**Kick-off: rail-travelling welding gantry with two arms**

Shipyards and bridge builders ask us for a gantry that drives along a stiffened panel, finds the stiffeners itself and welds both sides of each at once. Welders are scarce, and welding one side at a time pulls the stiffener over. We expect to sell 15 a year, at a works cost of about 200,000 euros.

**Work**
- Panels up to 12 m long and 5 m wide lie with their plate 100 mm above a concrete floor.
- Stiffeners lie across the track, up to 4.5 m long and 300 mm high.
- The wire must run within 0.5 mm of the seam.
- Each arm carries 7 kg of tool, with its centre 100 mm beyond the arm's end.
- Both arcs burn at 350 A without a break.
- Moves between stiffeners run at 250 mm/s or more.

**Site**
- The floor strip is 21 m by 8.5 m. Crane loads pass over it at 2.7 m.
- The hall crane lifts 3 t. It must be able to lift the travelling machine in one piece.
- The hall is at 5 to 35 °C, with spatter, grinding dust and wire ends on the floor.
- Supply is 400 V three-phase, 63 A, 43 kW, with air at 6 to 8 bar and gas at 30 l/min, all from one point beside the track.
- Our standard welding sources ride along: 630 x 355 x 570 mm, 68 kg each.

**Rules**
- CE marking; emergency stop in two channels, PL d to EN ISO 13849-1.
- Customers keep such machines for fifteen years. We must be able to rebuild all the mechanics, arms included, from our own drawings and parts ordered singly.

**Shop**
We are a mid-sized machine builder with turning, milling up to 2 m, welding, sheet metal, printing and painting. Foundries, moulders, extruders, forges, gear cutters, stampers and electronics firms are within reach.

---

**What has to move**

The memo asks for a machine that travels, and the floor bears it out: a moving 12 m panel would need about 24 m, and there are 21 m.

A boom on one column would leave one side of the panel open. With both carriages (about 100 kg each) 5.5 m out on the beam chosen below, it sags F·L³/3EI = 3.1 mm. On two towers the same beam sags F·L³/48EI = 0.25 mm. With 0.5 mm allowed at the wire, it is a portal. The towers stand 6,000 mm apart. The safety scanners and roller brackets leave about 5,910 mm between them for the 5 m panel.

**Two carriages, one on each face of the beam**

The stiffener lies under the beam, so one arm works from the front and one from the rear. A single carriage straddling the beam would tie the arms together, and it could not pass the posts that carry the seam-finding scanners on the beam's centre line. Each face therefore gets its own carriage, with feeder, wire spool and torch cleaner. The arms can meet at one stiffener or work metres apart.

Each carriage travels 5,200 mm, for stiffeners of 4.5 m. The arms hang, with the first axis 480 mm from the beam's centre and the second, J2, 895 mm above the floor. The foot of a stiffener is then 904 mm from J2. Wrist and torch bridge about 310 mm of that, and the arm reaches 861 mm from J2 to the wrist, so there is room to lean the torch. To cross a 300 mm stiffener, whose top is at 400 mm, the arm folds outward to near J2's level.

**A beam that takes threads anywhere**

The beam is an aluminium box 660 mm wide and 285 mm high with 20 mm walls: two extruded channels and plate skins, welded, about 580 kg without diaphragms and ends. A steel box with 6 mm walls is as stiff and no heavier. But under the guides it would need grooves 3 mm deep for levelling, and the 3 mm left holds only three turns of an M6 thread, so bars would have to be welded in. The extrusion brings the grooves with it, and 17 mm of thread depth under them.

Welding bends a 6 m beam, and our mills take 2 m. Hiring a long mill for each beam works against the cost aim. Instead, levelling resin is cast in the grooves against a straight master, and size 25 profile rails are screwed onto it.

The towers are aluminium plates of 20 and 12 mm, screwed edge to face. The same plates in steel would add about 470 kg to a 2,500 kg portal and use up the crane's 3 t.

**Rails that carry and drive**

Each rail is a 60 x 50 mm bar of C45. Wheels run on its top, and module 4 teeth are cut in its side. The lengths are 2,011 mm. Buffers and trucks take 1,646 mm of the run, so seven lengths give 12.4 m of travel and eight give 14.4 m. The scanners lead the arms by 1.0 m, which leaves 11.4 or 13.4 m of panel. Eight it is. The teeth stay soft, which keeps the bars straight.

The mean wheel load is 2,500 x 9.81 / 4 = 6.1 kN; I take 10 kN for uneven loading. The 200 mm wheels turn on fixed 40 mm axles with two sealed 6208 bearings each. Brass scrapers clear wire ends ahead of them.

**Heat across the gauge**

Over 6.2 m, aluminium grows 0.14 mm a kelvin, or 2.1 mm for 15 K. If both trucks were guided, they would fight the rails. So only the cabinet's truck has side rollers against its rail. The other truck's rollers stand 3 mm clear, and its drive floats 4 mm each way on two short guides. A spring of 123 N/mm, compressed 10 mm, holds that drive's backing rollers on the rail with 1,230 N, so the pinion's mesh stays constant. The reaction seats the guided truck's rollers too.

**Drives of the portal**

Accelerating 2,500 kg at 0.5 m/s² takes 1,250 N, and rolling about 250 N more. Each truck has a 750 W servo with a 35:1 gearbox and a 72 mm pinion: 2.4 N m x 35 x 0.9 / 0.036 m = 2,100 N, so 4,200 N for the two, at 310 mm/s. The servo lifts out with its pinion, 80 mm over the teeth, through a 90 mm bore.

A carriage needs 200 N for 2 m/s². Its 750 W servo gives 700 N through 10:1 and a 60 mm pinion.

At each end, two stops take the buffers. They are sized for 23 kN each, an estimate for full speed with the drives still pushing.

**Arms we can rebuild**

Complete bought arms would be quicker, but then we depend on another firm's spares for fifteen years. We build them from our own castings and motor housings, trade bearings, frameless motors, and strain-wave units made to order round catalogue gear sets. The cables run inside hollow shafts and pins; only the leads of the torch and its sensor hang outside.

With the arm stretched level and 7 kg of tool (link masses estimated):

- J1 is vertical and carries no weight. It turns about 12 kg m², so its rated 82 N m gives 7 rad/s².
- J2 needs (7 x 1.04 + 0.9 x 0.86 + 2.1 x 0.65 + 3 x 0.44 + 8.3 x 0.22) x 9.81 = 123 N m and has 140. Its brake holds 2.5 x 100 = 250 N m.
- J3 needs 49 N m and has 61.
- J4 and J5 need 13 N m with the wrist bent square, and have 39 and 14.
- J6 needs 3.4 N m with the load 50 mm off its axis, and has 9.

**Processes for fifteen machines**

Thirty of each arm casting a year don't pay for dies, and hollow links milled from solid waste most of the block. They are sand-cast in A356 round cores, heat-treated to T6 and milled only at their seats. Covers are printed in flame-retardant ABS, without moulds. Trucks, towers and carriages are laser- or plasma-cut plates, drilled in jigs and screwed together. All this serves the cost aim.

**Supply and cables**

With both arcs burning, the sources take 38 A, the arms 5, the servos 10 and the 24 V supply 1: 54 of 63 A. Power, air, gas and welding return come through one energy chain in a floor trough beside the track. Two more chains on the beam feed the carriages. The welding sources ride on a shelf at the cabinet's tower.

**Assembly and service**

Level and grout the rails, then lay the trough. Build each truck round its wheels and drive, and raise the towers on them. Lower the finished beam between the towers and bolt it with eight M16 at each end. Then come carriages, arms on their dowels, scanner frame, controllers, welding sources and cables. An arm comes off with four M10 screws, once its plugs and the torch's leads are off.

**Check against the brief**

- Panel length: met. The scanners lead the arms by 1.0 m, so 13.4 m of the 14.4 m travel is both scanned and welded. Panel width: met, about 5.9 m clear.
- Stiffener length: met, 5.2 m of cross travel. Height: met by the folded arm. With the wrist near J2's level and the torch straight down, the wire is at 895 - 35 - 310 = 550 mm, above the stiffener's 400. The sag of the torch lead is to be tested.
- Plate at 100 mm: met, the stiffener's foot is within reach.
- Finding the stiffeners: not shown. The scanners' view across 4.5 m must be worked out and tried on a panel.
- Wire within 0.5 mm: to be tested. Beam sag takes 0.25 mm, and a distance sensor at each torch corrects.
- Tool of 7 kg: met by the estimated masses, except at J5, where it isn't certain. J5 has only about 1 N m to spare, so the drag of the torch lead is to be tested, and more drag calls for a stronger drive.
- Two arcs at 350 A on 63 A: met by the supply, 54 A. The torches' rating for unbroken 350 A is to be confirmed.
- Sources on board, supply from one point: met, with the shelf and a feed box in the trough.
- 250 mm/s: met, 310.
- Height: met, 2,440 mm. Floor strip: met, about 18.3 x 7.6 m with the trough, and 19.1 m long with the rear arm stretched out at the home end.
- Crane: met by mass, 2,500 kg. Lifting the whole portal by the M10 threads in the beam's sides is to be tested.
- 5 to 35 °C: met by the trucks if the rails are set at 20 °C and the gauge is within 0.8 mm, because the free rollers have only 3 mm. The cabinet's heat at 35 °C is still to be worked out.
- Dust and spatter: seals to be tested.
- CE marking and two-channel stop, PL d: open. The stop has its two channels, but its PL must be calculated, the risk assessment done and the stop tested.
- Rebuilding from our drawings: met for the rest of the mechanics, missed for the strain-wave units and for the four servo gearboxes with shafts made to reach the racks, which are special orders. Before release the gearboxes need catalogue shafts with extensions of our own, and we must draw the strain-wave units' housings, races and shafts ourselves, so that another firm can build a single unit round a catalogue gear set. The sets' toothed rings are too wide for these housings as sold, so a trial unit of each kind must show whether they can be turned down to fit. The model doesn't yet have those extensions, housings, races and shafts, or the turned-down rings.
- Works cost: not costed. Parts and hours must be priced against the 200,000 euros.

Weak spots still open: the torches are mounted rigidly, so a collision is stopped only by the arm controllers; each needs a breakaway mount, which the model lacks. Facing the beam, J2 cannot use its whole range, so all welding poses must be checked within what is left of it. The front wire conduit passes 31 mm under the scanner frame and needs a clip to hold it there. The soft racks will wear sooner than hardened ones; their life must be calculated for fifteen years.

design.py (build123d, millimetres) builds the pieces and their assembly, and ends with product, the parts list, where each made piece names the folder of its shop programs. Part 1 of 6:

FILE: design.py
"""Rail-travelling welding gantry with two inverted six-axis arms, one carriage on each face of the beam."""

import functools
import math
from bisect import bisect
from collections import defaultdict, namedtuple
from itertools import accumulate
from types import SimpleNamespace as Sizes

from build123d import *


# ---- Threads and fits
PITCH = {2: 0.4, 3: 0.5, 4: 0.7, 5: 0.8, 6: 1, 8: 1.25, 10: 1.5, 12: 1.75, 16: 2}
CLEAR = {2: 2.4, 3: 3.4, 4: 4.5, 5: 5.5, 6: 6.6, 8: 9, 10: 11, 12: 13.5, 16: 17.5}
HEAD = {2: 3.8, 3: 5.5, 4: 7, 5: 8.5, 6: 10, 8: 13, 10: 16, 12: 18, 16: 24}
KEY = {2: 1.5, 3: 2.5, 4: 3, 5: 4, 6: 5, 8: 6, 10: 8, 12: 10, 16: 14}
SLIP, EASY, TIGHT, BOND = 0.04, 0.08, 0.02, 0.06  # play of a ground and of a turned pilot, interference of a press fit, gap of a bonded seat
STOCK = 2  # left on castings for machining
SQUEEZE = 0.2  # of a rubber plug's or grommet's wall
PLATE = 12

# ---- Track: x along the rails, y along the beam
RAIL_MODULE, RAIL_TEETH, RAIL_LENGTHS = 4, 160, 8
RAIL_L = RAIL_TEETH * RAIL_MODULE * math.pi
RAIL_W, RAIL_H, RAIL_Y, RAIL_END = 60, 50, 3090, 880
FOOT_L, FOOT_W, FOOT_T, FOOT_IN, ANCHOR_Y = 220, 60, 12, 70, 85
ANCHOR_SLOT, JACK_Y = (26, 14), 50  # each foot is levelled on two jack screws, set to gauge in its slots and grouted
RAIL_DOWEL, RAIL_DOWEL_AT = (12, 40), (-5, RAIL_H / 2)  # one in each joint of the rails
FEET = (FOOT_IN, RAIL_L / 2, RAIL_L - FOOT_IN)
RAIL_TOP = FOOT_T + RAIL_H
STOP_POST, STOP_H, STOP_IN, STOP_GAP = 60, 180, 10, 2
STOP_FOOT, STOP_FOOT_T, STOP_ANCHORS = (220, 170), 25, [(x, y) for x in (40, 190) for y in (-58, 58)]
TROUGH_L, TROUGH_W, TROUGH_H, TROUGH_T, TROUGH_Y, TROUGH_END, TROUGHS = 2000, 200, 215, 2, 4040, -1200, 8
CHAIN_ANCHORS, TROUGH_HOLES_X, TROUGH_HOLES_Z = [(x, 50) for x in (-900, 900)], range(-875, 900, 250), 90
TROUGH_GAP, BRACKET_W, BRACKET_T, BRACKET_SCREW = 20, 50, 6, (14, 185)
STUD_HOLE, STUD_L, NUT_HOLE = 6.2, 18, 8.7  # self-clinching studs, flush inside the trough, and nuts under its shelves
GLIDE_W, GLIDE_H, GLIDES, GLIDE_SCREWS = TROUGH_W - 2 * TROUGH_T, 148, 2, [(TROUGH_HOLES_X[k], TROUGH_HOLES_Z) for k in (0, -1)]
RAMP_SCREWS = [(TROUGH_HOLES_X[k], TROUGH_HOLES_Z) for k in (4, -1)]

# ---- Trucks; y counts outward from the middle of the portal
SPAN = 6000
PANEL_Y, PANEL_T = SPAN / 2, 20
TRUCK_L, TRUCK_IN, TRUCK_OUT, TRUCK_LOW, TRUCK_TOP = 1570, PANEL_Y + PANEL_T, 3220, 80, 350
TRUCK_Y, TRUCK_ROOM = (TRUCK_IN + TRUCK_OUT) / 2, TRUCK_OUT - TRUCK_IN - 2 * PLATE
WHEEL_D, WHEEL_W, WHEEL_X, WHEEL_BEARING = 200, 70, 630, (40, 80, 18)
AXLE_Z, AXLE_COLLAR, AXLE_PIN, AXLE_WASHER_T = RAIL_TOP + WHEEL_D / 2, 50, 25, 5
X_TEETH, X_DRIVE, X_FACE, X_PINION_Z = 18, 400, 40, 22
BACKLASH = 0.1  # per millimetre of module
X_PINION_Y = RAIL_Y + RAIL_W / 2 - RAIL_MODULE + X_TEETH * RAIL_MODULE / 2
# Servos on planetary gearboxes: the travel's is of size 100, which bears 6.3 kN and 480 N m on its shaft, and the cross axis's of size 80
X_SERVO = Sizes(flange=100, rim=14, pilot=90, bolts=85, shaft=32, collar=40, key=10, keyway=3.3, hub=56, gear=96, gear_l=110, motor=80, motor_l=150, encoder=40)
Y_SERVO = Sizes(flange=80, rim=10, pilot=60, bolts=62, shaft=20, collar=25, key=6, keyway=2.8, hub=44, gear=76, gear_l=110, motor=80, motor_l=150, encoder=40)
DRIVE_PLATE_L = 200
SKIRT_HALF, SKIRT_T, SKIRT_LOW, SKIRT_GAP, SKIRT_TAB, SKIRT_SCREWS = 46, 2, 20, 3, 28, [(x, 8) for x in (-62, 62)]  # guard round the pinion, from its axis
SIDE_ROLLER = Sizes(d=35, w=18, side=1, head=26, race=18, stud=16, pitch=1.5, length=52, thread=17)  # cam follower KR35
ROLLER_X, ROLLER_Z = 725, 27
ANGLE_H, ANGLE_W, ANGLE_T, ANGLE_L, ANGLE_Z, SHIM_T = 100, 55, 15, 90, 47, 2
# The cabinet's rail alone guides the portal. The other truck's rollers stand clear, and its drive floats across the rail, for the gauge's error and the beam's 0.14 mm a kelvin.
# A spring holds that drive's backing rollers on the rail, which sets its mesh, and by its reaction the cabinet truck's rollers on theirs
ROLLER_PRELOAD, ROLLER_CLEAR, FLOAT = 0.04, 3, 4
ROLLER_Y = RAIL_Y - RAIL_W / 2 - SIDE_ROLLER.d / 2 + ROLLER_PRELOAD
BACKER = Sizes(d=26, w=12, side=0.6, head=17, race=13, stud=10, pitch=1, length=36, thread=12)  # cam follower KR26
BACKER_Y, BACKER_X, BACKER_ARM, BACKER_BOLTS = RAIL_Y - RAIL_W / 2 - BACKER.d / 2 + ROLLER_PRELOAD, 45, (124, 22), (-14, 14)
FLOAT_X, FLOAT_RAIL_L, FLOAT_RAIL_SCREWS, HANGER_W, HANGER_SCREWS = 80, 160, (20, 80, 140), 50, (-15, 15)
FLOAT_SPRING, SPRING_Z, SPRING_SEAT, SEAT_SCREWS = Sizes(outer=25, inner=12.5, free=64, fitted=54, rate=123), 116, (50, 42), (-16, 16)  # it presses with 1230 N
STRAP, STRAP_Z, STRAP_SCREWS = (56, 130, 3), 150, [(0, z) for z in (-45, 0, 45)]
ANGLE_SCREWS = [(x, z) for x in (-28, 28) for z in (94, 135)]
SCRAPER_W, SCRAPER_H, SCRAPER_T, SCRAPER_SCREW_Z, SCRAPER_LEG, SCRAPER_PLAY = 110, 66, 3, 95, 20, (FLOAT + 1, 1)  # play beside and over the rail
TRAVEL_BUFFER, CROSS_BUFFER, BUFFER_Z = (63, 50, 10), (40, 30, 8), 145  # diameter, height and stud
END_SCREWS_Z, LID_SCREWS_X, DRIVE_SCREWS_X = (120, 165, 300), (-690, -540, 540, 690), (-70, 70)
FAR_PANEL_SCREWS = [(x, 290) for x in (-440, -220, 0, 220, 440)] + [(-30, 170), (440, 170)]
NEAR_PANEL_SCREWS = [(x, z) for x in (-440, -150, 150, 440) for z in (250, 320)]

# ---- Towers
TOWER_W, TOWER_OUT, TOP, PANEL_LOW, NEAR_PANEL_LOW, SILL_LOW = 1000, 3340, 1450, 130, 225, 270
TOWER_ROOM, TOWER_D = TOWER_W - 2 * PLATE, TOWER_OUT - TRUCK_IN
SLOT_L, SLOT_W = 115, 55
NEAR_SLOTS, FAR_SLOTS = [(x, z) for x in (-155, 35, 225) for z in (370, 675, 1060)], [(x, z) for x in (-115, 110, 335) for z in (620, 1065)]
LOW_SLOTS = [(x, 185) for x in (110, 335)]
PANEL_NOTCH = [(-470, PANEL_LOW), (-400, 235), (-230, 235), (-160, PANEL_LOW)]
TOP_SLOTS_X, TOP_SLOTS_Y = (-185, 20, 225, 430), 3085
CHEEK_SCREWS_Z, TOP_SCREWS_X, DEPTH_SCREWS_Y = (400, 680, 960, 1240, 1400), (-400, -130, 130, 400), (3100, 3290)
DECKS_NEAR, DECKS_FAR = (370, 792, 1212), (598, 1212)  # upper faces of the shelves
DECK_HOLE_D, RISER_D, CABINET_WAY, SILL_SCREWS_Z = 150, 130, 130, (290, 335)
DECK_SCREWS_X, HEAD_PLATE_T = (-390, -245), 3
AIR_SLOTS, AIR_SLOT = [(3280, z) for z in (1290, 1330, 1370)], (60, 18)
STOP_STATION, STATION_H = (3250, 1300), 56  # on the back of the cabinet's tower
RISER, INLET, INLET_D = (-400, 3200), (3260, 450), 110  # ways for the supply, the hoses and the welding leads
CONTROLLER, CONTROLLER_X, UNIT_SCREWS_X, UNIT_SCREWS_UP = (470, 326, 400), 60, (-190, 190), 200
CONTROLLER_WAY_AT, CONTROLLER_WAY = (-150, 90), 70
TRANSFORMER, TRANSFORMER_X = (270, 290, 380), -335
CABINET, CABINET_X, LOW_BOX, LOW_BOX_X, LOW_BOX_Z = (800, 306, 600), 75, (600, 116, 380), 188, 204
LOW_BOX_SCREWS, DOOR_T, MOUNTING_PLATE, MOUNTING_SCREWS = [(3280, 300), (3280, 520)], 18, (740, 540, 3), [(x, z) for x in (-350, 350) for z in (-250, 250)]
# Devices in the cabinet: size, and where they sit on the mounting plate
DEVICES = {"Servo amplifier": ((60, 170, 180), [(x, 130) for x in (-290, -215, -140, -65)]), "Industrial PC": ((200, 180, 120), [(120, 170)]), "Power supply": ((80, 125, 125), [(290, 150)]),
           "Safety controller": ((110, 100, 120), [(-60, -120)]), "Contactor": ((55, 90, 110), [(160, -120), (230, -120)]), "Main switch": ((70, 90, 90), [(305, -120)]),
           "Source breaker": ((54, 90, 78), [(32, -120), (95, -120)]), "Branch breaker": ((54, 90, 78), [(-147, -120), (-325, -120)]), "Fuse module": ((30, 100, 110), [(-350, 130)])}
DEVICE_SCREWS = (-30, 30)
EARTH_BAR, EARTH_BAR_AT, EARTH_STUD = (160, 20, 14), (200, -240), (3120, 540)
CABINET_FAN, CABINET_FAN_AT, CABINET_OUTLET_AT, HANDLE_AT = 120, (-225, 130), (-225, 470), (-148, 10)
VENT_T, VENT_SLOT, VENT_PITCH = 2, 10, 24
NEAR_VENT = [(-150, TOP), (500, TOP), (500, 370), (303, 370), (303, 1200), (-150, 1200)]
FAR_VENT = [(-500, TOP), (500, TOP), (500, 1202), (-330, 1202), (-330, 584), (-130, 584), (-130, SILL_LOW), (-500, SILL_LOW)]
NEAR_VENT_SCREWS = [(-130, 1444), (180, 1444), (-130, 1206), (494, 1340), (494, 900), (494, 440)]
FAR_VENT_SCREWS = [(-130, 1444), (180, 1444), (494, 1340), (-494, 1340), (-494, 900), (-494, 440)]
NEAR_VENTS = [(-120, 25, 1370, 100)] + [(335, 6, z, 135) for z in (460, 620, 790, 950, 1110)]  # first x, slots, middle z, length
FAR_VENTS = [(-468, 40, 1365, 110), (-450, 12, 470, 170)] + [(-460, 5, z, 120) for z in (690, 830, 970, 1110)]
TOWER_CAMERA, AIR_UNIT_AT, PEGS = (3075, 1350), (3150, 1330), [(3300, 1160), (3300, 965)]
GUARDS_X, GUARD_Z, GUARD_BOLTS = (-440, -190), 104, 50

# ---- Welding sources and their shelf
SOURCE, SOURCE_X, SOURCES_Y, SOURCE_FEET = (630, 355, 570), -985, (3205, 3580), (-250, 130)
SOURCE_POLES = [(y, 105) for y in (-70, 70)]
SHELF_T, SHELF_END, SHELF_OUT, GUSSET_TOP, GUSSET_FLANGE = 6, -1310, 3770, 190, 70
GUSSET_SCREWS_Z, GUSSET_SCREW_Y = (520, 820, 1120, 1340), 3045
RIB_END, RIB_TIP, RIB_LOW, RIB_SCREWS, RIB_TOP_SCREWS = -1200, 70, 212, [(x, z) for x in (-745, -525) for z in (235, 310)], (-1050, -640)
CROSS_RIBS_X, CROSS_RIB_H, CROSS_RIB_Y, CROSS_RIB_SCREWS = (-1160, -830), 45, (3025, 3760), (3050, 3400, 3720)
TOW_W, TOW_X, TOW_Y, TOW_SCREWS_Y = 120, -560, (3400, 4130), (3450, 3720, 3880)
TOW_RIB_END, TOW_RIB_H = 3900, (110, 30)  # deep at its root and at its tip

# ---- Beam
BEAM_W, BEAM_H, BEAM_FLANGE, BEAM_X = 660, 285, 50, 170
BEAM_T = 20
BEAM_LOW = TOP - BEAM_H
SKIN_W, SKIN_L = BEAM_W - 2 * BEAM_FLANGE, SPAN / 2
WEB_T, WEBS_Y, END_T = 12, (-2300, -1560, -900, 150, 900, 1560, 2300), 25
BEAM_BOLTS = [(x, z) for x in (-255, -100, 100, 255) for z in (-50, 70)]  # from the beam's middle
BEAM_WAY, POST_WAY, HOOD_WAY, HOOD_WAYS = 130, 40, 110, [(x, -690) for x in (-160, 160)]  # cable ways
HATCH, HATCH_T, HATCH_LAP, HATCH_AT = (190, 290), 3, 25, (130, 2740)  # hand holes for the cables, under the beam and not behind the covers on its faces
FACE_COVER, FACE_COVER_T, FACE_COVER_Y, FACE_COVER_IN = (380, 150), 2, 2730, 13
SLING_Y, SLING_SQUARE, SLING_ROW, JIG_HOLES_Y, TOP_HOLES_Y = 1500, 100, (-78, -26, 26, 78), range(-1200, 1201, 600), range(2020, 2900, 215)  # blind threads for lifting gear and the welding jig
GUIDE_W, GUIDE_H, GUIDE_L, GUIDES_Z = 23, 22, 2880, (1195, 1385)  # size 25 profile rail
GUIDE_SCREWS = range(30, GUIDE_L, 60)
BED_W, BED_T = 30, 3  # grooves under the guides, filled with levelling compound
BLOCK_W, BLOCK_L, BLOCK_H, BLOCK_BOLTS, BLOCK_Y = 48, 84, 36, 35, 110
RACK_MODULE, RACK_TEETH, RACK_W = 2, 300, 24
RACK_L = RACK_TEETH * RACK_MODULE * math.pi
RACK_SCREWS, RACK_SCREW_IN = [RACK_L / 2 + 420 * k for k in range(-2, 3)], 7
Y_TEETH, Y_FACE, Y_TRAVEL = 30, 22, 2600
Y_STOP, Y_STOP_Z, Y_STOP_BOLTS, Y_BUFFER_U = (80, 40, 50), 1422, (-62, -30), 35  # along the beam, high and out of its face
LIGHT_L, LIGHTS_Y, LIGHT_WAY = 1400, (-1950, 0, 1950), 600
CHAIN_W, CHAIN_H, CHAIN_R, CHAIN_PITCH, CHAIN_X, CHAIN_FIXED, CHAIN_LOOP, CHAIN_STUB = 130, 60, 140, 90, 160, -560, 3030, 2660
FLOOR_CHAIN_W, FLOOR_CHAIN_FIXED, TOW_L, CHAIN_SPARE = 190, -7300, 960, 100
FEED_BOX, FEED_X, FEED_Z = (180, GLIDE_W - 2 * TROUGH_T, 110), TROUGH_END - GLIDES * TROUGH_L + 10, 8  # where the hall's supply meets the chain
HOOD_W, HOOD_L, HOOD_H, HOOD_T, HOOD_Y, HOOD_LIP = 464, 370, 100, 2, -790, 30
HOOD_SCREWS_X = (-180, 0, 180)

# ---- Scanner frame
POST, POST_WALL, POST_TOP, POSTS_Y, CAP_T = 100, 4, 2295, (-1720, 0, 1720), 12
POST_FOOT, POST_BOLTS = (160, 300), [(x, y) for x in (-55, 55) for y in (-120, 120)]
JIB_W, BAR_X, BAR_L, BAR_H, BAR_W, BAR_T = 60, -690, 5500, 100, 50, 6
BAR_Z = POST_TOP - BAR_H / 2
HOOPS_Z = (POST_TOP - BAR_H - 35, 2260)  # tops of the wire conduits; the front one passes under the jibs
POST_PORT = 25  # plugged hole through which the post's grommet is fitted and the leads are turned into the jib
BAR_WAY, BAR_WAYS = 20, [y + 18 * (y > 0) - 18 * (y < 0) for y in POSTS_Y]
BAR_CAMERA = (110, 0)
SCANNERS_Y = (-1935, -645, 645, 1935)
BOW_H, BOW_T, BOW_OUT, BOW_FRONT, BOW_ROOT, BOW_TAB = 84, 3, 170, 100, 215, 60
SCANNER, SCANNER_BOLTS = (110, 150, 130), 50
FAN_T, FAN_TOP, FAN_R, FAN_ANGLE, FAN_SIDE, FAN_DROP = 2, 150, 245, 24, 52, 62
MAST_W, MAST_H = 90, 133

# ---- Carriages; u counts outward from the beam's face, v along the beam
CARRIAGES_Y = (780, 780)
BACK_W, BACK_LOW, BACK_TOP = 320, 1155, TOP + CHAIN_H + 2 * CHAIN_R
BACK_U = BLOCK_H + PLATE
MOUNT_Z, ARM_U, SIDE_U, SIDE_V = 1225, 150, 260, 110
FEED_DECK_Z, HANG_U, HANG_Z, HANG_BOLTS = 1480, 186, 1605, 60
SIDE_SCREWS_Z, DECK_SCREWS_U, ROOF_SCREW_U, ROOF_SCREW_V = (1300, 1540, 1740), (75, 165), 95, 60
Y_PINION_U = -(RACK_W - RACK_MODULE + Y_TEETH * RACK_MODULE / 2)
Y_BRACKET_Z, Y_BRACKET_T, Y_BRACKET_W, Y_BRACKET_H = 1494, 6, 130, 90
Y_BRACKET_V, Y_BRACKET_SCREWS_Z = (-45, 45), (1540, 1570)
Y_BRACKET_SCREWS = [(v, z) for v in Y_BRACKET_V for z in Y_BRACKET_SCREWS_Z]
FEEDER, FEEDER_U, FEEDER_FEET = (220, 160, 250), 220, (-90, -30)
SPOOL_D, SPOOL_W, SPOOL_NECK = 320, 130, 60
CLEANER, JUNCTION, JUNCTION_U = (260, 150, 230), (90, 200, 190), 150
JUNCTION_V, JUNCTION_FEET, REGULATOR_AT, VALVE_AT = 65, (-25, 25), (140, -75), (205, 30)
CARRIAGE_WAY, JUNCTION_WAY_Z, JUNCTION_WAY, ARM_EARTH = (85, 0), 45, 36, (110, 0)
BOARD, BOARD_HOLES = (100, 80), [(x, y) for x in (-45, 45) for y in (-35, 35)]
BOARD_INLET, BOARD_COLUMNS, TERMINAL_Y = -33, (-14, 7, 28), 33  # the 24 V terminal and the three channels, inputs below and outputs above
SENSOR_TERMINAL_X, SENSOR_TERMINALS = 43, (-8, 8)  # the seam sensor's supply and signal
CAMERA_U, CAMERA_BOLTS = -30, 32

# ---- Arms: x along each link, z along the axes of J2, J3 and J5
BASE_H, J2_X, J2_Y, UPPER_L, J4_Y, FORE_L, WRIST_L = 164, 330, 50, 440, -35, 420, 80
POSES = ((0, -16, 93, 0, -81, 0), (0, -12, 88, 0, -75, 0))  # J1 to J6 of the front and the rear arm; J3 from the stretched arm
RANGES = ((-170, 170), (-100, 145), (-123, 160), (-190, 190), (-125, 125), (-360, 360))  # J3 turns 430 degrees with J2, 283 against the upper arm
ALONG_BEAM = (90, -55)  # J1 and J3 at which J2 has room for its whole range
# Strain-wave units and frameless motors in three sizes
# The units are built to order round catalogue cup sets of size 25, 20 and 14, whose teeth are 64, 51 and 36 across and which are 37, 34 and 29 long; J5 has a flat set of size 17, which is 13 long.
# A joint's peak torque is its set's
# torque: the motor's, and hold: the brake's, N m; press: the end shield's interference; slide: how far a belted motor shifts each way to tension its belt; seal: outside and width
# ring: the groove's diameter and width, and the wall and thickness of the spiral retaining ring behind the front bearing
LARGE = Sizes(name="large", size=25, flange=107, rim=8, circle=96, screw=5, count=6, sunk=0, body=86, cup=66, out=60, out_circle=46, out_screw=6, dowel=(6, 16), length=42, disc=14,
              shell=84, stator=76, rotor=44, stack=24, bearing=(25, 37, 7), seal=(32, 4), collar=28, bore=19, nose=14, brake=62, brake_h=17, brake_circle=52, brake_screw=3, sleeve=18,
              torque=1.9, hold=2.5, press=0.09, ring=(38.1, 0.8, 2.2, 0.64), slide=0)
MEDIUM = Sizes(name="medium", size=20, flange=83, rim=7, circle=74, screw=4, count=6, sunk=0, body=66, cup=54, out=46, out_circle=35, out_screw=5, dowel=(5, 12), length=38, disc=11,
               shell=60, stator=52, rotor=30, stack=30, bearing=(17, 26, 5), seal=(23, 3), collar=19.5, bore=13, nose=15, brake=46, brake_h=17, brake_circle=38, brake_screw=3, sleeve=12,
               torque=1, hold=1.4, press=0.09, ring=(27.1, 0.7, 2.2, 0.53), slide=1.25, pulley=38.2, belt=9, centres=180)
SMALL = Sizes(name="small", size=14, flange=58, rim=5, circle=50, screw=3, count=4, sunk=0, body=44, cup=38, out=30, length=29, disc=7,
              shell=38, stator=32, rotor=18, stack=20, bearing=(8, 16, 5), seal=(12, 3), collar=10, bore=0, nose=10, brake=30, brake_h=9, brake_circle=24, brake_screw=2, sleeve=0,
              torque=0.24, hold=0.25, press=0.08, ring=(16.7, 0.7, 1.4, 0.46), slide=1, pulley=22.9, belt=6, centres=150)
SHORT = Sizes(**vars(SMALL) | dict(size=17, flange=64, circle=57, sunk=3, body=50, cup=45, out=36, out_circle=24, out_screw=3, dowel=(3, 8), length=18))
LIP, ENCODER_H, BELT_T, PROUD, LEAD_WAY = 1.5, 6, 2, 4, 3.2  # bearing lip, encoder, belt, how far an output stands out of its unit, and the hole for the winding's leads
FLAT, LEAD_BUSH, SOCKET_H = 0.4, 4.1, 3  # depth of the flats that drive the hubs; hole for the bush round the winding's leads; the lead's socket on the encoder
RACE, SLEEVE_SEAL_W, WAVE_GAP, WAVE_T, SLIDING = 9, 3, 1, 0.25, 0.03  # a unit's output bearing; the seal on its sleeve; room, strip and seat of the wave spring behind a motor's rear bearing
RING_ROOM, RING_PLAY, RING_GAP = 2, 0.04, 25  # how far the front seat goes on behind its bearing, the bearing's end play, and the degrees for which the ring is open
WIDE_PIN = Sizes(bearing=(35, 47, 7), collar=38.5, spigot=48, reach=14, flange=67, rim=5, circle=58, screw=4, bore=26)  # trunnions
SLIM_PIN = Sizes(bearing=(20, 32, 7), collar=23.5, spigot=33, reach=11, flange=48, rim=4, circle=41, screw=3, bore=14)
LINER_T, LINER_PRESS = 1, 0.1  # wall and interference of the bush in a trunnion's bore
HUB = Sizes(flange=92, rim=6, circle=82, screw=5, spigot=70, web=10)  # J2 drive flange
FOOT, FOOT_H, FOOT_BOLTS, BASE_D, PLUG_BOX, PLUG_Y, PLUG_Z = 190, 18, 154, 152, (96, 110), 122, 62
FOOT_DOWEL, FOOT_DOWELS = (8, 24), (-84, 84)  # they locate the arm on its carriage
PLUG_PLATE, PLUG_SCREWS, GLAND, GLANDS_Z = (88, 88, 3), [(x, z) for x in (-37, 37) for z in (-37, 37)], 25, (-17, 17)
WALL, COVER_WALL, SEAM = 5, 3, 0.4
J1_SEAT = 118
J1_OUT = J1_SEAT + LARGE.rim + LARGE.length
SHOULDER_FLOOR, SHOULDER_GAP, SHOULDER_FACE, SHOULDER_CROTCH, SHOULDER_LEAN, SHOULDER_PORT = 177, 71, 94, 122, 17, 228
BARREL_R, BARREL_Z, UPPER_GAP, UPPER_FACE, UPPER_CROTCH, NECK_FACE, NECK_COVER = 63, 68, 57, 84, 304, 36, (78, 170)
SCOOP_Y, SCOOP_LEAN, SCOOP_R = 33, 69, 14  # room in the crotch for the forearm, folded to the end of J3
ELBOW_R, ELBOW_Z, ELBOW_FRONT, ELBOW_BACK, J3_OUT, J3_WALL, J4_SEAT = 44, 54, 85, -46, 42, 7, 46
J4_OUT = J4_SEAT + MEDIUM.rim + MEDIUM.length
FORE_ROOT, FORE_WALL, FORE_SEAM, FORE_GAP, FORE_FACE, FORE_CROTCH = 88, 100, 165, 30, 44, 350
WRIST_R, WRIST_Z, J5_OUT, J5_WALL, NOSE_D = 30, 28, 26, 5, 58
TOOL_D, TOOL_H, TOOL_CIRCLE = 40, 8, 31.5  # tool flange ISO 9409-1-31.5-4-M5
J6_SEAT = WRIST_L - TOOL_H - SMALL.length - SMALL.rim + PROUD - 1
PORT_D = 56  # the holes through which the J1 screws are driven
FORE_PORT_D = 46
SHOULDER_ROWS = [(138, -75, 75, -75, 75, 2), (172, -75, 75, -75, 75, 2), (190, -72, 78, -83, 83, 2.4), (215, -60, 85, -102, 102, 3.4), (250, -42, 96, -113, 113, 4.5),
                 (290, -24, 108, -115, 115, 5), (322, -14, 113, -115, 115, 5), (393, -13, 113, -115, 115, 5)]
UPPER_ROWS = [(20, -55, 55, -55, 55, 3.5), (60, -51, 51, -52, 52, 4), (110, -47, 47, -49, 49, 4), (163, -46, 46, -49, 49, 4), (184, -47, 47, -59, 59, 4), (205, -50, 50, -86, 86, 4.5),
              (230, -54, 54, -101, 101, 5.5), (270, -54, 54, -103, 103, 6), (430, -54, 54, -103, 103, 6), (494, -54, 54, -103, 103, 6)]
ELBOW_ROWS = [(-66, -73, 13, -45, 45, 3.2), (-46, -77, 19, -49, 49, 3.4), (0, -81, 30, -52, 52, 3.5), (45, -81, 19, -51, 51, 3.5), (70, -81, 11, -49, 49, 3.5), (88, -81, 11, -48, 48, 3.5),
              (104, -81, 11, -48, 48, 3.5)]
FORE_ROWS = [(68, -45, 45, -46, 46, 3.5), (90, -45, 45, -46, 46, 3.5), (165, -44, 44, -55, 55, 5), (230, -42, 42, -58, 58, 6), (412, -37, 37, -58, 58, 6), (457, -37, 37, -58, 58, 6)]
SHOULDER_SCREWS = [(250, -22), (250, 77), (346, 2), (346, 98)]
UPPER_SCREWS = [(x, side * y) for x, y in ((222, 39), (420, 43)) for side in (-1, 1)]
NECK_SCREWS = [(x, side * 35) for x in (96, 152) for side in (-1, 1)]
ELBOW_SCREWS = [(y, z) for y in (-62, 4) for z in (-27, 27)]
FORE_SCREWS = [(x, side * y) for x, y in ((190, 35), (320, 32.5), (425, 28)) for side in (-1, 1)]  # the last two pass through the flange of J5's unit
COVER_SEAT = 4  # thickness of a cover under its screws; covers, connector plate, base and the units' flanges are bedded in liquid gasket, which isn't drawn

# ---- Torch: z out of the tool flange
INSULATOR_D, INSULATOR_H, INSULATOR_CIRCLE = 70, 16, 56
DOWEL, DOWEL_IN = (5, 12), 6
HOLDER_W, HOLDER_L, CHEEK_T = 70, 76, 3
TORCH_ANGLE, TORCH_CROSS, TORCH_TIP, TORCH_NECK, TORCH_BACK = 35, 110, 135, 73, -95  # slant, where the torch crosses the flange's axis, and from there to the wire's tip, the nozzle and the lead
TORCH_SCREWS = (-18, 22)
SENSOR, SENSOR_WINDOW, SENSOR_SCREWS = (20, 68, -45, 10), (36, 60), [(30, s) for s in (-32, 0)]  # beside the torch and along it: the beam passes the nozzle and meets the work ahead of the wire


# ================================================================ Sketches and features
LOW, HIGH = (Align.CENTER, Align.CENTER, Align.MIN), (Align.CENTER, Align.CENTER, Align.MAX)
Cut = namedtuple("Cut", "kind plane spots size depth")


def ring_of(diameter, count, start=None, at=(0, 0)):
    """Points on a bolt circle; the first lies half a pitch from x unless start says otherwise."""
    start = 180 / count if start is None else start
    return [(at[0] + diameter / 2 * math.cos(a), at[1] + diameter / 2 * math.sin(a)) for a in (math.radians(start + 360 * k / count) for k in range(count))]


def square_of(side, at=(0, 0)):
    return [(at[0] + x * side / 2, at[1] + y * side / 2) for x in (-1, 1) for y in (-1, 1)]


def facing(way, at):
    """The plane at that coordinate which looks along way. Spots on it are given as (x, y), (x, z) or (y, z), through on()."""
    normal = Vector([(1 if way[0] == "+" else -1) * (way[1] == k) for k in "xyz"])
    return Plane(origin=[at * (way[1] == k) for k in "xyz"], x_dir=(0, 1, 0) if way[1] == "x" else (1, 0, 0), z_dir=normal)


def on(plane, spots):
    flip = sum(plane.y_dir)
    return [plane.location * Pos(a, b * flip) for a, b in spots]


def holes(plane, spots, d, depth):
    with Locations(*on(plane, spots)):
        Cylinder(d / 2, depth, align=HIGH, mode=Mode.SUBTRACT)


def bosses(plane, spots, d, height, mode=Mode.ADD):
    with Locations(*on(plane, spots)):
        Cylinder(d / 2, height, align=LOW, mode=mode)


def block(x0, x1, y0, y1, z0, z1, mode=Mode.ADD):
    with Locations(((x0 + x1) / 2, (y0 + y1) / 2, (z0 + z1) / 2)):
        Box(abs(x1 - x0), abs(y1 - y0), abs(z1 - z0), mode=mode)


def outline(corners, plane=Plane.XY):
    """A polygon; a corner with a third number is rounded by it."""
    flat = [c[:2] for c in corners]
    turn = sum(a[0] * b[1] - a[1] * b[0] for a, b in zip(flat, flat[1:] + flat[:1]))
    with BuildSketch(plane) as sketch:
        Polygon(*(flat if turn > 0 else flat[::-1]), align=None)
        for c in corners:
            if len(c) > 2:
                fillet(sketch.vertices().sort_by_distance((c[0], c[1], 0))[0], c[2])
    return sketch.sketch


def oblong(x0, x1, y0, y1, r=0, plane=Plane.XY):
    return outline([(x, y, r)[:3 if r else 2] for x, y in ((x0, y0), (x1, y0), (x1, y1), (x0, y1))], plane)


def slots(spots, length, width, angle=0, plane=Plane.XY):
    with BuildSketch(plane) as sketch:
        with Locations(*spots):
            SlotOverall(length, width, rotation=angle)
    return sketch.sketch


def half_section(steps):
    """What a turned piece is revolved from: (diameter, z) all round; a third number chamfers that corner."""
    points, corners = [Vector(s[0] / 2, s[1]) for s in steps], []
    for k, (p, s) in enumerate(zip(points, steps)):
        corners += [p + (q - p).normalized() * s[2] for q in (points[k - 1], points[(k + 1) % len(points)])] if len(s) > 2 else [p]
    return outline([(p.X, p.Y) for p in corners], Plane.XZ)


def tube_section(outer, inner, z0, z1):
    return half_section([(inner, z0), (outer, z0), (outer, z1), (inner, z1)])


def strip(line, t, r, plane=Plane.XY):
    """The section of a bent sheet, t thick about the middle line, with inside radius r."""
    points = [Vector(*p) for p in line]
    ways = [(b - a).normalized() for a, b in zip(points, points[1:])]
    sides = []
    for side in (1, -1):
        row = []
        for k, p in enumerate(points):
            a, b = ways[max(k - 1, 0)], ways[min(k, len(ways) - 1)]
            q = p + Vector(-a.Y - b.Y, a.X + b.X) * (side * t / 2 / (1 + a.dot(b)))
            row.append((q.X, q.Y, r if a.cross(b).Z * side > 0 else r + t) if 0 < k < len(ways) else (q.X, q.Y))
        sides += row[::side]
    return outline(sides, plane)


def flange(a, b, t, r, height, z=0, up=1):
    """A flange bent square from the edge a to b of a sheet whose underside is at z; the sheet lies to the left, and height counts from its far face."""
    a, b = Vector(*a), Vector(*b)
    way = (b - a).normalized()
    plane = Plane(origin=(a.X, a.Y, z + t / 2), x_dir=(way.Y, -way.X, 0), z_dir=-way)
    return extrude(strip([(-t, 0), (r + t / 2, 0), (r + t / 2, up * (height - t / 2))], t, r, plane), (b - a).length, dir=way, mode=Mode.PRIVATE)


def gear_outline(module, teeth, plane=Plane.XY):
    """Involute spur teeth of 20 degrees, with a tooth on x."""
    pitch, angle = module * teeth / 2, math.radians(20)
    base, root, tip = pitch * math.cos(angle), pitch - 1.25 * module, pitch + module
    rise, blend = min(module / 2, 0.9 * (base - root)), 0.35 * module  # the fillet that a hob leaves
    involute = lambda r: math.tan(math.acos(base / r)) - math.acos(base / r)
    half = lambda r: (math.pi - 2 * BACKLASH) / 2 / teeth + involute(pitch) - involute(max(r, base))
    radii = [max(root, base) + (tip - max(root, base)) * (k / 4) ** 1.5 for k in range(5)]
    spot = lambda r, a: (r * math.cos(a), r * math.sin(a))
    with BuildSketch(plane) as sketch:
        with BuildLine():
            for middle in (2 * math.pi * k / teeth for k in range(teeth)):
                for side in (-1, 1):
                    Spline(*(spot(r, middle + side * half(r)) for r in radii))
                    Line(spot(root + rise, middle + side * half(root)), spot(radii[0], middle + side * half(root)))
                    ThreePointArc(*(spot(root + up * rise, middle + side * (half(root) + out * blend / root)) for up, out in ((1, 0), (0.35, 0.3), (0, 1))))
                ThreePointArc(*(spot(tip, middle + side * half(tip)) for side in (-1, 0, 1)))
                ThreePointArc(*(spot(root, middle + math.pi / teeth + side * (math.pi / teeth - half(root) - blend / root)) for side in (-1, 0, 1)))
        make_face()
    return sketch.sketch


def rack_outline(module, teeth, back, tips):
    """A rack along x, from the middle of one gap to the middle of another, with its teeth toward y."""
    pitch, slope, root = math.pi * module, math.tan(math.radians(20)), tips - 2.25 * module
    foot, crest = pitch / 4 + 1.25 * module * slope, pitch / 4 - module * slope
    tooth = ((-foot, root), (-crest, tips), (crest, tips), (foot, root))
    return outline([(teeth * pitch, root), (teeth * pitch, back), (0, back), (0, root), *(((k + 0.5) * pitch + x, y) for k in range(teeth) for x, y in tooth)])


def machine(cuts):
    """Takes the milled features off the part in hand: a "face" clears the rectangle size above its plane, the others go in from theirs."""
    for cut in cuts:
        if cut.kind == "face":
            a0, a1, b0, b1 = cut.size
            with Locations(*on(cut.plane, [((a0 + a1) / 2, (b0 + b1) / 2)])):
                Box(a1 - a0, b1 - b0, cut.depth, align=LOW, mode=Mode.SUBTRACT)
        elif cut.kind == "slot":
            extrude(slots(cut.spots, *cut.size, plane=cut.plane), -cut.depth, mode=Mode.SUBTRACT)
        else:
            holes(cut.plane, cut.spots, cut.size, cut.depth)


def threads_in(piece):
    """The tapped holes of a bought unit: its bores of a thread's diameter."""
    found = []
    for face in piece.faces().filter_by(GeomType.CYLINDER):
        ends = [e.arc_center for e in face.edges().filter_by(GeomType.CIRCLE) if e.is_closed]
        if len(ends) == 2 and (d := round(2 * face.edges().filter_by(GeomType.CIRCLE)[0].radius, 3)) in PITCH:
            spot = face.position_at(0.5, 0.5)
            found.append({"male": face.normal_at(spot).dot(spot - (ends[0] + ends[1]) / 2) > 0, "d": d, "pitch": PITCH[d], "from": list(ends[0]), "to": list(ends[1])})
    return found


# ================================================================ Lofted bodies
def section(x, y0, y1, z0, z1, n, mid, slope, side):
    """The outline across X at x: y0 to y1 wide at height mid, z0 to z1 high. n: 2 an ellipse, 3 full, 6 nearly square; (above, below) if they differ. Both halves lean in from mid by slope, the draft."""
    y, half, edges = (y0 + y1) / 2, (y1 - y0) / 2, []
    for high, power in zip((z1 - mid, z0 - mid), n if isinstance(n, tuple) else (n, n)):
        if abs(high) < 1e-6:
            edges.append(Edge.make_line((x, y1, mid), (x, y0, mid)))
            continue
        lean = min(slope * abs(high), 0.6 * half)
        turns = [k * math.pi / 400 for k in range(401)]
        rise = [abs(math.sin(t)) ** (2 / power) if 0 < k < 400 else 0 for k, t in enumerate(turns)]
        fine = [Vector(x, y + (half - lean * r) * math.copysign(abs(math.cos(t)) ** (2 / power), math.cos(t)), mid + high * r) for t, r in zip(turns, rise)]
        run = [0, *accumulate((b - a).length for a, b in zip(fine, fine[1:]))]
        spots = [(bisect(run, s := run[-1] * k / 12) - 1, s) for k in range(1, 12)]
        points = [fine[0], *(fine[i] + (fine[i + 1] - fine[i]) * ((s - run[i]) / (run[i + 1] - run[i])) for i, s in spots), fine[-1]]
        ways = [Vector(0, -lean, way * high).normalized() * (run[-1] / 12) for way in (1, -1)]
        edges.append(Edge.make_spline(points, ways, parameters=list(range(13)), scale=False))
    return Wire([edges[side < 0], Edge.make_line((x, y0, mid), (x, y1, mid))] if side else edges)


def rounded(s, depth, how):
    """Rows that close the end s over depth: a "dome", a barrel about "y" or "z" (which narrows at its tip, for draft), or "flat" with an edge of that radius."""
    x, y0, y1, z0, z1, n, mid = s
    y, out = (y0 + y1) / 2, []
    for f in (0.12, 0.2, 0.3, 0.4, 0.5, 0.6, 0.7, 0.8, 0.87, 0.93, 0.97, 0.99, 1):
        fy, fz = {"dome": (f, f), "y": (1, f), "z": (f, 1 - (1 - f) ** 4 * 1.3), "flat": (1, 1)}[how]
        edge = abs(depth) * (1 - f) * (how == "flat")
        out.append((x + depth * (1 - math.sqrt(1 - f * f)), y + (y0 - y) * fy + edge, y + (y1 - y) * fy - edge, mid + (z0 - mid) * fz + edge, mid + (z1 - mid) * fz - edge, n, mid))
    return out


def even(rows):
    """Rows at even steps, on curves that pass through the given ones and never overshoot them: a loft through uneven sections bulges."""
    flat = [(*r[:5], *(r[5] if isinstance(r[5], tuple) else (r[5], r[5])), r[6]) for r in rows]
    steps = [math.hypot(b[0] - a[0], max(abs(v - u) for u, v in zip(a[1:5], b[1:5]))) for a, b in zip(flat, flat[1:])]
    rates = [[(v - u) / h for u, v in zip(a, b)] for a, b, h in zip(flat, flat[1:], steps)]
    slopes = [rates[0], *([2 * p * q / (p + q) if p * q > 0 else 0 for p, q in zip(a, b)] for a, b in zip(rates, rates[1:])), rates[-1]]
    out, count = [], min(max(round(sum(steps) / 15), 20), 40)
    for i in range(count):
        s, k = i * sum(steps) / (count - 1), 0
        while k < len(steps) - 1 and s > steps[k]:
            s, k = s - steps[k], k + 1
        t, h = s / steps[k], steps[k]
        r = [(1 + 2 * t) * (1 - t) ** 2 * a + t * (1 - t) ** 2 * h * p + t * t * (3 - 2 * t) * b + t * t * (t - 1) * h * q for a, b, p, q in zip(flat[k], flat[k + 1], slopes[k], slopes[k + 1])]
        out.append((*r[:5], (r[5], r[6]), r[7]))
    return out


def laid(rows, wall, start, end, past):
    rows = [(*r[:5], r[5] if len(r) > 5 else 2.5, r[6] if len(r) > 6 else (r[3] + r[4]) / 2) for r in rows]
    if wall:
        slope = lambda k, i: (rows[min(k + 1, len(rows) - 1)][i] - rows[max(k - 1, 0)][i]) / (rows[min(k + 1, len(rows) - 1)][0] - rows[max(k - 1, 0)][0])
        rows = [(r[0], *(r[i] + wall * math.hypot(1, slope(k, i)) * (1 if i % 2 else -1) for i in range(1, 5)), *r[5:]) for k, r in enumerate(rows)]
    for way, how in ((1, start), (-1, end)):
        first, rest = (rows[0], rows[1:]) if way > 0 else (rows[-1], rows[-2::-1])
        first = (first[0] + way * (wall if how else -past * bool(wall)), *first[1:])
        rows = ((rounded(first, way * max(how[0] - wall, 1), how[1]) if how else [first]) + rest)[::way]
    return even(rows)


def body(rows, wall=0.0, start=None, end=None, side=0, past=1.0, draft=1.5, at=Plane.XY):
    """A smooth solid along X through rows (x, y0, y1, z0, z1, n, mid); n and mid may be left off; mid = z0 (a flat bottom) is for solid bodies with square or dome ends only.
    start, end: (depth, "dome", "y", "z" or "flat") closes that end inside the first or last x, round or with an edge radius, and the next row lies further in than depth; None cuts it square and leaves it open.
    With wall: the room inside, which runs past an open end. side: 1 or -1 gives only what lies above or below mid; a room then reaches 1 past it, so that a half shell is the one less the other. at: where X, Y and Z lie."""
    rows = [(*r[:6], r[6] - side * bool(wall)) for r in laid(rows, wall, start, end, past)]
    near = [(rows[max(k - 1, 0)], rows[min(k + 1, len(rows) - 1)]) for k in range(len(rows))]
    steep = [min(math.hypot(1, max(abs(b[1] - a[1]), abs(b[2] - a[2])) / (b[0] - a[0])), 4) for a, b in near]
    return Solid.make_loft([at * section(*r, math.tan(math.radians(draft)) * s, side) for r, s in zip(rows, steep)])


# ================================================================ Standard parts; every screw is set with thread locker
def make_screw(d, length):
    """ISO 4762."""
    with BuildPart() as p:
        revolve(half_section([(0, -length), (d, -length, PITCH[d] / 2), (d, 0), (HEAD[d], 0), (HEAD[d], d, d / 10), (0, d)]), Axis.Z)
        with BuildSketch(Plane.XY.offset(d)):
            RegularPolygon(KEY[d] / 2, 6, major_radius=False)
        extrude(amount=-0.55 * d, mode=Mode.SUBTRACT)
    return p.part


def make_sunk_screw(d, length):
    """ISO 10642."""
    with BuildPart() as p:
        revolve(half_section([(0, -length), (d, -length, PITCH[d] / 2), (d, -0.62 * d), (2.24 * d, 0), (0, 0)]), Axis.Z)
        with BuildSketch():
            RegularPolygon(0.3 * d, 6, major_radius=False)
        extrude(amount=-0.44 * d, mode=Mode.SUBTRACT)
    return p.part


def make_nut(d, height, collar=0):
    """A hexagon nut; a self-locking one has a collar."""
    with BuildPart() as p:
        with BuildSketch():
            RegularPolygon(HEAD[d] / 2, 6, major_radius=False)
            Circle(d / 2, mode=Mode.SUBTRACT)
        extrude(amount=height)
        if collar:
            revolve(half_section([(d, height), (0.94 * HEAD[d], height), (0.94 * HEAD[d], height + collar, 0.7), (d, height + collar)]), Axis.Z)
    return p.part


def make_set_screw(d, length):
    """ISO 4026."""
    with BuildPart() as p:
        revolve(half_section([(0, -length), (d, -length, PITCH[d]), (d, 0), (0, 0)]), Axis.Z)
        with BuildSketch():
            RegularPolygon(d / 4, 6, major_radius=False)
        extrude(amount=-d / 2, mode=Mode.SUBTRACT)
    return p.part


def make_dowel(d, length):
    """ISO 2338."""
    with BuildPart() as p:
        revolve(half_section([(0, 0), (d, 0, d / 10), (d, length, d / 10), (0, length)]), Axis.Z)
    return p.part


def make_bearing_ring(bearing, inner):
    """The balls are drawn as a ridge on the inner ring, which runs in the outer ring's groove."""
    bore, outside, width = bearing
    parting = bore + 0.32 * (outside - bore)
    with BuildPart() as p:
        revolve(tube_section(parting, bore, 0, width) if inner else tube_section(outside, parting + 0.4, 0, width), Axis.Z)
        play = 0.05 * (not inner)
        revolve(tube_section(parting + 1.6 + 2 * play, bore + 1, 0.35 * width - play, 0.65 * width + play), Axis.Z, mode=Mode.ADD if inner else Mode.SUBTRACT)
    return p.part


# ================================================================ Arm motors: z along the shaft, from the flange's front face
def stations(s):
    """Depth of a bearing with its lip, and how far behind the flange's face the front wall's back, the stator, the end shield, the brake, the encoder and the rear end lie."""
    wall = s.bearing[2] + LIP
    front = wall + RING_ROOM
    stator = front + 1.5
    shield = stator + s.stack + 2.5
    return Sizes(wall=wall, front=front, stator=stator, shield=shield, brake=shield + wall, encoder=shield + wall + s.brake_h, end=shield + wall + s.brake_h + ENCODER_H)


def bearing_fit(s):
    """The journals (k5) and the front seat (K7) of a motor's bearings, which have C3 clearance; the rear one slides in its seat, against a wave spring."""
    bore, outside, _ = s.bearing
    return bore + min(TIGHT / 2, bore / 2000), outside - min(TIGHT / 2, outside / 2000)


def ring_groove(s):
    """Diameter and flanks of the groove for the ring that holds the front bearing, and with it the rotor, against the wave generator's thrust."""
    d, width, _, t = s.ring
    low = -stations(s).wall - RING_PLAY - t
    return d, low, low + width


def hub_start(s):
    """How far ahead of a motor's flange its spigot and seal have ended, and the flat begins."""
    return s.seal[1] - 0.5


def lead_way(s, depth, d=LEAD_WAY):
    holes(Plane.XY, [(s.brake_circle / 2, 0)], d, depth)


def flat(s, z0, z1, mode=Mode.ADD):
    """The flat on a motor's shaft, or the one that fills it in a hub's bore."""
    r = s.bearing[0] / 2
    half = math.sqrt(2 * r * FLAT) + 0.3
    block(r - FLAT, r + 0.3, -half, half, z0, z1, mode)


def flange_cuts(s):
    spots, clear = ring_of(s.circle, s.count), CLEAR[s.screw]
    return [Cut("slot", Plane.XY, spots, (clear + 2 * s.slide, clear), s.rim) if s.slide else Cut("hole", Plane.XY, spots, clear, s.rim)]


def make_motor_housing(s):
    at, (_, seat), (seal, wide) = stations(s), bearing_fit(s), s.seal
    back, (groove, low, high) = -at.shield - 4, ring_groove(s)
    with BuildPart() as p:
        revolve(half_section([(seal, wide - 1, 0.3), (s.cup - SLIP, wide - 1, 0.4), (s.cup - SLIP, 0), (s.flange, 0, 0.4), (s.flange, -s.rim), (s.shell - EASY, -s.rim), (s.shell - EASY, back, 0.6),
                              (s.stator, back, 0.4), (s.stator, -at.stator), (s.stator - 3, -at.stator), (s.stator - 3, -at.front), (seat, -at.front, 0.4), (seat, -LIP), (seal, -LIP)]), Axis.Z)
        revolve(tube_section(groove, seal, low, high), Axis.Z, mode=Mode.SUBTRACT)
        machine(flange_cuts(s))
    return p.part


def make_retaining_ring(s):
    """One turn of flat wire, without lugs, as it sits in its groove."""
    d, _, wall, t = s.ring
    with BuildPart() as p:
        revolve(tube_section(d, d - 2 * wall, 0, t), Axis.Z, 360 - RING_GAP)
    return p.part


def make_shaft_seal(bore, outside, wide):
    """Its lip is drawn a little into the shaft, and its rim into the seat."""
    rim, lip = outside + SQUEEZE, bore - 2 * SQUEEZE
    with BuildPart() as p:
        revolve(half_section([(bore + 1, 0), (rim, 0, 0.3), (rim, wide), (bore + 1, wide), (lip, wide - 0.8), (lip, wide - 1.2)]), Axis.Z)
    return p.part


def make_wave_spring(s):
    """Four waves, drawn a little into the bearing and the end shield that they press on."""
    outside, low, high = s.bearing[1] - 0.3, WAVE_T / 2 - 0.1, WAVE_GAP - WAVE_T / 2 + 0.1
    waves = [(x * outside / 2, (high, low)[k % 2]) for k, x in enumerate((-1.01, -0.62, 0, 0.62, 1.01))]
    with BuildPart() as p:
        extrude(strip(waves, WAVE_T, 2, Plane.XZ), outside, both=True)
        revolve(tube_section(outside, outside - 3, -WAVE_GAP, 2 * WAVE_GAP), Axis.Z, mode=Mode.INTERSECT)
    return p.part


def make_end_shield(s):
    at, seat = stations(s), s.bearing[1] + SLIDING
    with BuildPart() as p:
        revolve(half_section([(seat, 0, 0.4), (s.stator + s.press, 0, 0.5), (s.stator + s.press, -4), (s.shell - 1, -4), (s.shell - 1, -at.wall, 0.4), (seat - 3, -at.wall),
                              (seat - 3, LIP - at.wall), (seat, LIP - at.wall)]), Axis.Z)
        holes(Plane.XY, ring_of(s.brake_circle, 3), s.brake_screw, at.wall)
        lead_way(s, at.wall, LEAD_BUSH)
    return p.part


def make_lead_bush(length):
    with BuildPart() as p:
        revolve(tube_section(LEAD_BUSH + SQUEEZE * (LEAD_BUSH - 2.6), 2.6, -length, 0), Axis.Z)
    return p.part


def make_rotor_shaft(s):
    at, (journal, _) = stations(s), bearing_fit(s)
    with BuildPart() as p:
        revolve(half_section([(s.bore, s.nose), (journal, s.nose, 0.5), (journal, -at.wall), (s.collar, -at.wall), (s.collar, WAVE_GAP - at.shield), (journal, WAVE_GAP - at.shield),
                              (journal, -at.end, 0.5), (s.bore, -at.end)]), Axis.Z)
        flat(s, hub_start(s), s.nose, Mode.SUBTRACT)
        flat(s, -at.end, -at.brake, Mode.SUBTRACT)
    return p.part


def make_stator(s):
    with BuildPart() as p:
        revolve(tube_section(s.stator - BOND, s.rotor + 1, -s.stack, 0), Axis.Z)
    return p.part


def make_rotor(s):
    with BuildPart() as p:
        revolve(tube_section(s.rotor, s.collar + BOND, -s.stack, 0), Axis.Z)
    return p.part


def make_brake(s):
    hub, disc = s.collar + 3, s.brake_circle - s.brake_screw - 3
    with BuildPart() as p:
        revolve(half_section([(hub, 0), (s.brake, 0), (s.brake, -s.brake_h), (hub, -s.brake_h), (hub, -4.2), (disc + 0.6, -4.2), (disc + 0.6, -1.8), (hub, -1.8)]), Axis.Z)
        holes(Plane.XY, ring_of(s.brake_circle, 3), CLEAR[s.brake_screw], s.brake_h)
        lead_way(s, s.brake_h)
    return p.part


def make_brake_disc(s):
    with BuildPart() as p:
        revolve(tube_section(s.collar + 2, s.bearing[0] - TIGHT / 2, 1 - s.brake_h, -1), Axis.Z)
        revolve(tube_section(s.brake_circle - s.brake_screw - 3, s.collar, -4, -2), Axis.Z)
        flat(s, 1 - s.brake_h, -1)
    return p.part


def make_encoder(s):
    """With the keyed socket for the motor's lead."""
    x = s.brake_circle / 2
    with BuildPart() as p:
        revolve(tube_section(s.brake, s.collar + 6, -ENCODER_H, 0), Axis.Z)
        extrude(outline([(x - 3, -5), (x + 2.5, -5), (x + 2.5, 3.5), (x + 1, 5), (x - 3, 5)], Plane.XY.offset(-ENCODER_H)), -SOCKET_H)
        holes(Plane.XY, ring_of(s.brake_circle, 3), CLEAR[s.brake_screw], ENCODER_H)
        lead_way(s, ENCODER_H + SOCKET_H)
    return p.part


def make_encoder_ring(s):
    with BuildPart() as p:
        revolve(tube_section(s.collar + 5, s.bearing[0] + BOND, -ENCODER_H, -1), Axis.Z)
    return p.part


# ================================================================ Strain-wave units: z out of the output face
def dowels_of(circle, at=(0, 0)):
    return ring_of(circle, 2, 0, at)


def cup_of(s, belted):
    """The floor and the rim of the flexspline's cup."""
    return -max(s.disc + 1, RACE + 1.5), (LIP + 0.5 if belted else hub_start(s)) - s.length


def make_reducer(s, belted=False):
    """Circular spline, outer race of the crossed-roller bearing and lip seal; a belted unit is closed behind, round its input's bearings and seal."""
    with BuildPart() as p:
        revolve(half_section([(s.out, -PROUD), (s.body - SLIP, -PROUD, 0.5), (s.body - SLIP, s.rim - s.length), (s.flange, s.rim - s.length), (s.flange, -s.length), (s.cup, -s.length), (s.cup, -RACE),
                              (s.out, -RACE)]), Axis.Z)
        if belted:
            revolve(tube_section(s.cup, s.bearing[0] + 0.1, -s.length, LIP - s.length), Axis.Z)
        holes(facing("-z", -s.length), ring_of(s.circle, s.count), CLEAR[s.screw], s.rim)
        if s.sunk:
            holes(facing("-z", -s.length), ring_of(s.circle, s.count), HEAD[s.screw] + 0.5, s.sunk)
            holes(facing("-z", -s.length), [(x - FORE_L, y) for x, y in FORE_SCREWS[-2:]], CLEAR[3], s.rim)
    return p.part

def make_reducer_output(s, belted=False, tool=False):
    """Inner race with the flexspline's cup; two dowels clock the link on it, and bear the torque with the screws."""
    (floor, rim), bore = cup_of(s, belted), s.sleeve + BOND if s.sleeve and not belted else 0
    with BuildPart() as p:
        revolve(half_section([(bore, 0), (s.out - SLIP, 0, 0.4), (s.out - SLIP, -RACE - 0.1), (s.cup - 2, -RACE - 0.1), (s.cup - 2, rim), (s.cup - 4, rim), (s.cup - 4, floor), (bore, floor)]), Axis.Z)
        if tool:
            face = facing("+z", TOOL_H - PROUD + 1)
            bosses(facing("+z", 1 - PROUD), [(0, 0)], TOOL_D - SLIP, TOOL_H)
            holes(face, [(0, 0)], TOOL_D / 2, 3)
            holes(face, ring_of(TOOL_CIRCLE, 4), 5, TOOL_H - 1)
            holes(face, [(TOOL_CIRCLE / 2, 0)], DOWEL[0] - TIGHT, DOWEL_IN)
        else:
            holes(Plane.XY, ring_of(s.out_circle, s.count), s.out_screw, s.disc)
            holes(Plane.XY, dowels_of(s.out_circle), s.dowel[0] - TIGHT, s.dowel[1] / 2)
    return p.part


def make_wave_generator(s, belted=False):
    """A hollow one has a seat for the seal that runs on the cable sleeve."""
    (floor, rim), shaft_end = cup_of(s, belted), s.nose + 0.5 - s.length
    with BuildPart() as p:
        revolve(tube_section(s.cup - 4.2, 0, rim, floor - 1), Axis.Z)
        if belted:
            bosses(facing("-z", rim), [(0, 0)], s.bearing[0] + TIGHT / 2, s.nose + s.length + rim)
            flat(s, -s.length - s.nose, -s.length - LIP, Mode.SUBTRACT)
        else:
            holes(facing("-z", rim), [(0, 0)], s.bearing[0] - TIGHT / 2, shaft_end - rim)
            holes(Plane.XY, [(0, 0)], s.bearing[0] - 1, s.length)
            flat(s, rim, shaft_end)
    return p.part


def make_pulley(s):
    """One flange, so that a pair, set opposite ways, guides the belt and lets it off; its 24 teeth are drawn as their pitch circle."""
    wide = s.belt + 1
    with BuildPart() as p:
        revolve(half_section([(s.bearing[0] - TIGHT / 2, 0), (s.pulley + 4, 0), (s.pulley + 4, -0.4), (s.pulley, -0.4), (s.pulley, -wide, 0.3), (s.bearing[0] - TIGHT / 2, -wide)]), Axis.Z)
        flat(s, -wide, 0)
    return p.part


def make_belt(s):
    with BuildPart() as p:
        with BuildSketch(Plane.XY.offset(-0.5)):
            with Locations((-s.centres / 2, 0)):
                SlotCenterToCenter(s.centres, s.pulley + 2 * BELT_T)
                SlotCenterToCenter(s.centres, s.pulley, mode=Mode.SUBTRACT)
        extrude(amount=-s.belt)
    return p.part


def make_cable_sleeve(s):
    """Keeps the harness off the spinning shaft, and the grease in the gear."""
    with BuildPart() as p:
        revolve(tube_section(s.sleeve, s.sleeve - 2, -s.length - stations(s).end - 2, FORE_WALL - J4_OUT + 1 if s is MEDIUM else 0), Axis.Z)
    return p.part


def make_trunnion(t):
    journal, end = t.bearing[0] + TIGHT / 2, -t.reach - t.bearing[2]
    with BuildPart() as p:
        revolve(half_section([(t.bore, t.rim, 1), (t.flange, t.rim, 0.4), (t.flange, 0), (t.spigot - EASY, 0), (t.spigot - EASY, 2 - t.reach, 0.6), (t.collar, 2 - t.reach), (t.collar, -t.reach),
                              (journal, -t.reach), (journal, end, 0.5), (t.bore, end, 1)]), Axis.Z)
        holes(facing("+z", t.rim), ring_of(t.circle, 4), CLEAR[t.screw], t.rim)
    return p.part


def make_liner(t):
    """Keeps the twisting harness off the trunnion's metal."""
    inside, end = t.bore - 2 * LINER_T, -t.rim - t.reach - t.bearing[2]
    with BuildPart() as p:
        revolve(half_section([(inside, LINER_T, 1.5), (t.bore + 6, LINER_T), (t.bore + 6, 0), (t.bore + LINER_PRESS, 0), (t.bore + LINER_PRESS, end), (inside, end, 0.6)]), Axis.Z)
    return p.part


def make_drive_flange():
    floor = -WIDE_PIN.reach
    with BuildPart() as p:
        revolve(half_section([(LARGE.out - 2, HUB.rim, 0.5), (HUB.flange, HUB.rim, 0.4), (HUB.flange, 0), (HUB.spigot - EASY, 0), (HUB.spigot - EASY, floor - 3, 0.6), (LARGE.out, floor - 3, 0.4),
                              (LARGE.out, floor), (25, floor), (25, floor + HUB.web), (LARGE.out - 2, floor + HUB.web)]), Axis.Z)
        holes(facing("+z", HUB.rim), ring_of(HUB.circle, 6), CLEAR[HUB.screw], HUB.rim)
        holes(facing("+z", HUB.rim), dowels_of(HUB.circle), DOWEL[0] + TIGHT, HUB.rim)
        holes(facing("+z", floor + HUB.web), ring_of(LARGE.out_circle, LARGE.count), CLEAR[LARGE.out_screw], HUB.web)
        holes(facing("+z", floor + HUB.web), dowels_of(LARGE.out_circle), LARGE.dowel[0] + TIGHT, HUB.web)
    return p.part


def make_port_plug(d, wall=4):
    outside, inside = d + 2 * wall * SQUEEZE, d - 2 * wall * (1 - SQUEEZE)
    with BuildPart() as p:
        revolve(half_section([(0, 2), (d + 6, 2, 1), (d + 6, 0), (outside, 0), (outside, -6, 1.5), (inside, -6), (inside, 0), (0, 0)]), Axis.Z)
    return p.part


# ================================================================ Arm castings, heat-treated to T6: each is its skin, less its core, less its machined features
def fork_gap(crotch, half, r, lean=0, about=(0, 0, 0)):
    """The room between two cheeks, open toward x."""
    gap = extrude(oblong(crotch, crotch + 400, -half, half, r, Plane.XZ), 200, both=True, mode=Mode.PRIVATE)
    return gap.moved(Location(about, (0, 0, lean)))


def drum(r, z):
    """A barrel about z, with draft from its middle."""
    return revolve(half_section([(0, -z), (2 * r - z / 20, -z, 1.5), (2 * r, 0), (2 * r - z / 20, z, 1.5), (0, z)]), Axis.Z, mode=Mode.PRIVATE)


def module_seat(s, way, at, centre, above, pilot=None, wall=14, room=2, slide=0):
    """Pocket, pilot bore and tapped holes for a motor's or a reducer's flange; a motor that slides has room in place of the pilot."""
    sign = 1 if way[0] == "+" else -1
    seat, spots = facing(way, at), ring_of(s.circle, s.count, at=centre)
    return [Cut("pocket", facing(way, at + sign * above), [centre], s.flange + room + 2 * slide, above), Cut("pocket" if slide else "bore", seat, [centre], pilot or s.shell + 2 * slide, wall),
            Cut("tap", seat, spots, s.screw, 3 * s.screw)]


def trunnion_seat(t, at, centre, above):
    seat = facing("-z", -at)
    return [Cut("pocket", facing("-z", -at - above), [centre], t.flange + 1, above), Cut("bore", seat, [centre], t.spigot, t.reach), Cut("tap", seat, ring_of(t.circle, 4, at=centre), t.screw, t.reach)]


def output_seat(s, way, at, pilot, wall):
    """Pilot bore, screw holes and dowel holes for a reducer's output, whose face lies at that coordinate."""
    face = facing(way, at)
    return [Cut("bore", face.offset(pilot), [(0, 0)], s.out, pilot), Cut("hole", face, ring_of(s.out_circle, s.count), CLEAR[s.out_screw], wall),
            Cut("ream", face, dowels_of(s.out_circle), s.dowel[0] + TIGHT, wall)]


def bearing_seat(t, z):
    return [Cut("bore", facing("-z", -z), [(0, 0)], t.bearing[1] - TIGHT, t.bearing[2]), Cut("pocket", facing("-z", -z), [(0, 0)], t.bearing[1] - 2, t.bearing[2] + 4)]


def cover_faces(z, area, spots, d, above=STOCK + 1):
    return [cut for way, at in (("+z", z), ("-z", -z)) for cut in (Cut("face", facing(way, at), [], area, above), Cut("tap", facing(way, at), spots, d, 3 * d))]


def cover(skin, room, area, plane, spots, d):
    """The part of a skin within the box area, hollowed, with a counterbored boss at each screw."""
    with BuildPart() as hollow:
        add(room)
        bosses(plane.offset(-2), spots, HEAD[d] + 4, 40, Mode.SUBTRACT)
    with BuildPart() as p:
        add(skin)
        block(*area, mode=Mode.INTERSECT)
        add(hollow.part, mode=Mode.SUBTRACT)
        holes(plane.offset(COVER_SEAT), spots, CLEAR[d], COVER_SEAT)
        bosses(plane.offset(COVER_SEAT), spots, HEAD[d] + 1, 40, Mode.SUBTRACT)
    return p.part


def casting(skin, core, cuts):
    with BuildPart() as p:
        add(skin)
        add(core, mode=Mode.SUBTRACT)
        machine(cuts)
    return p.part
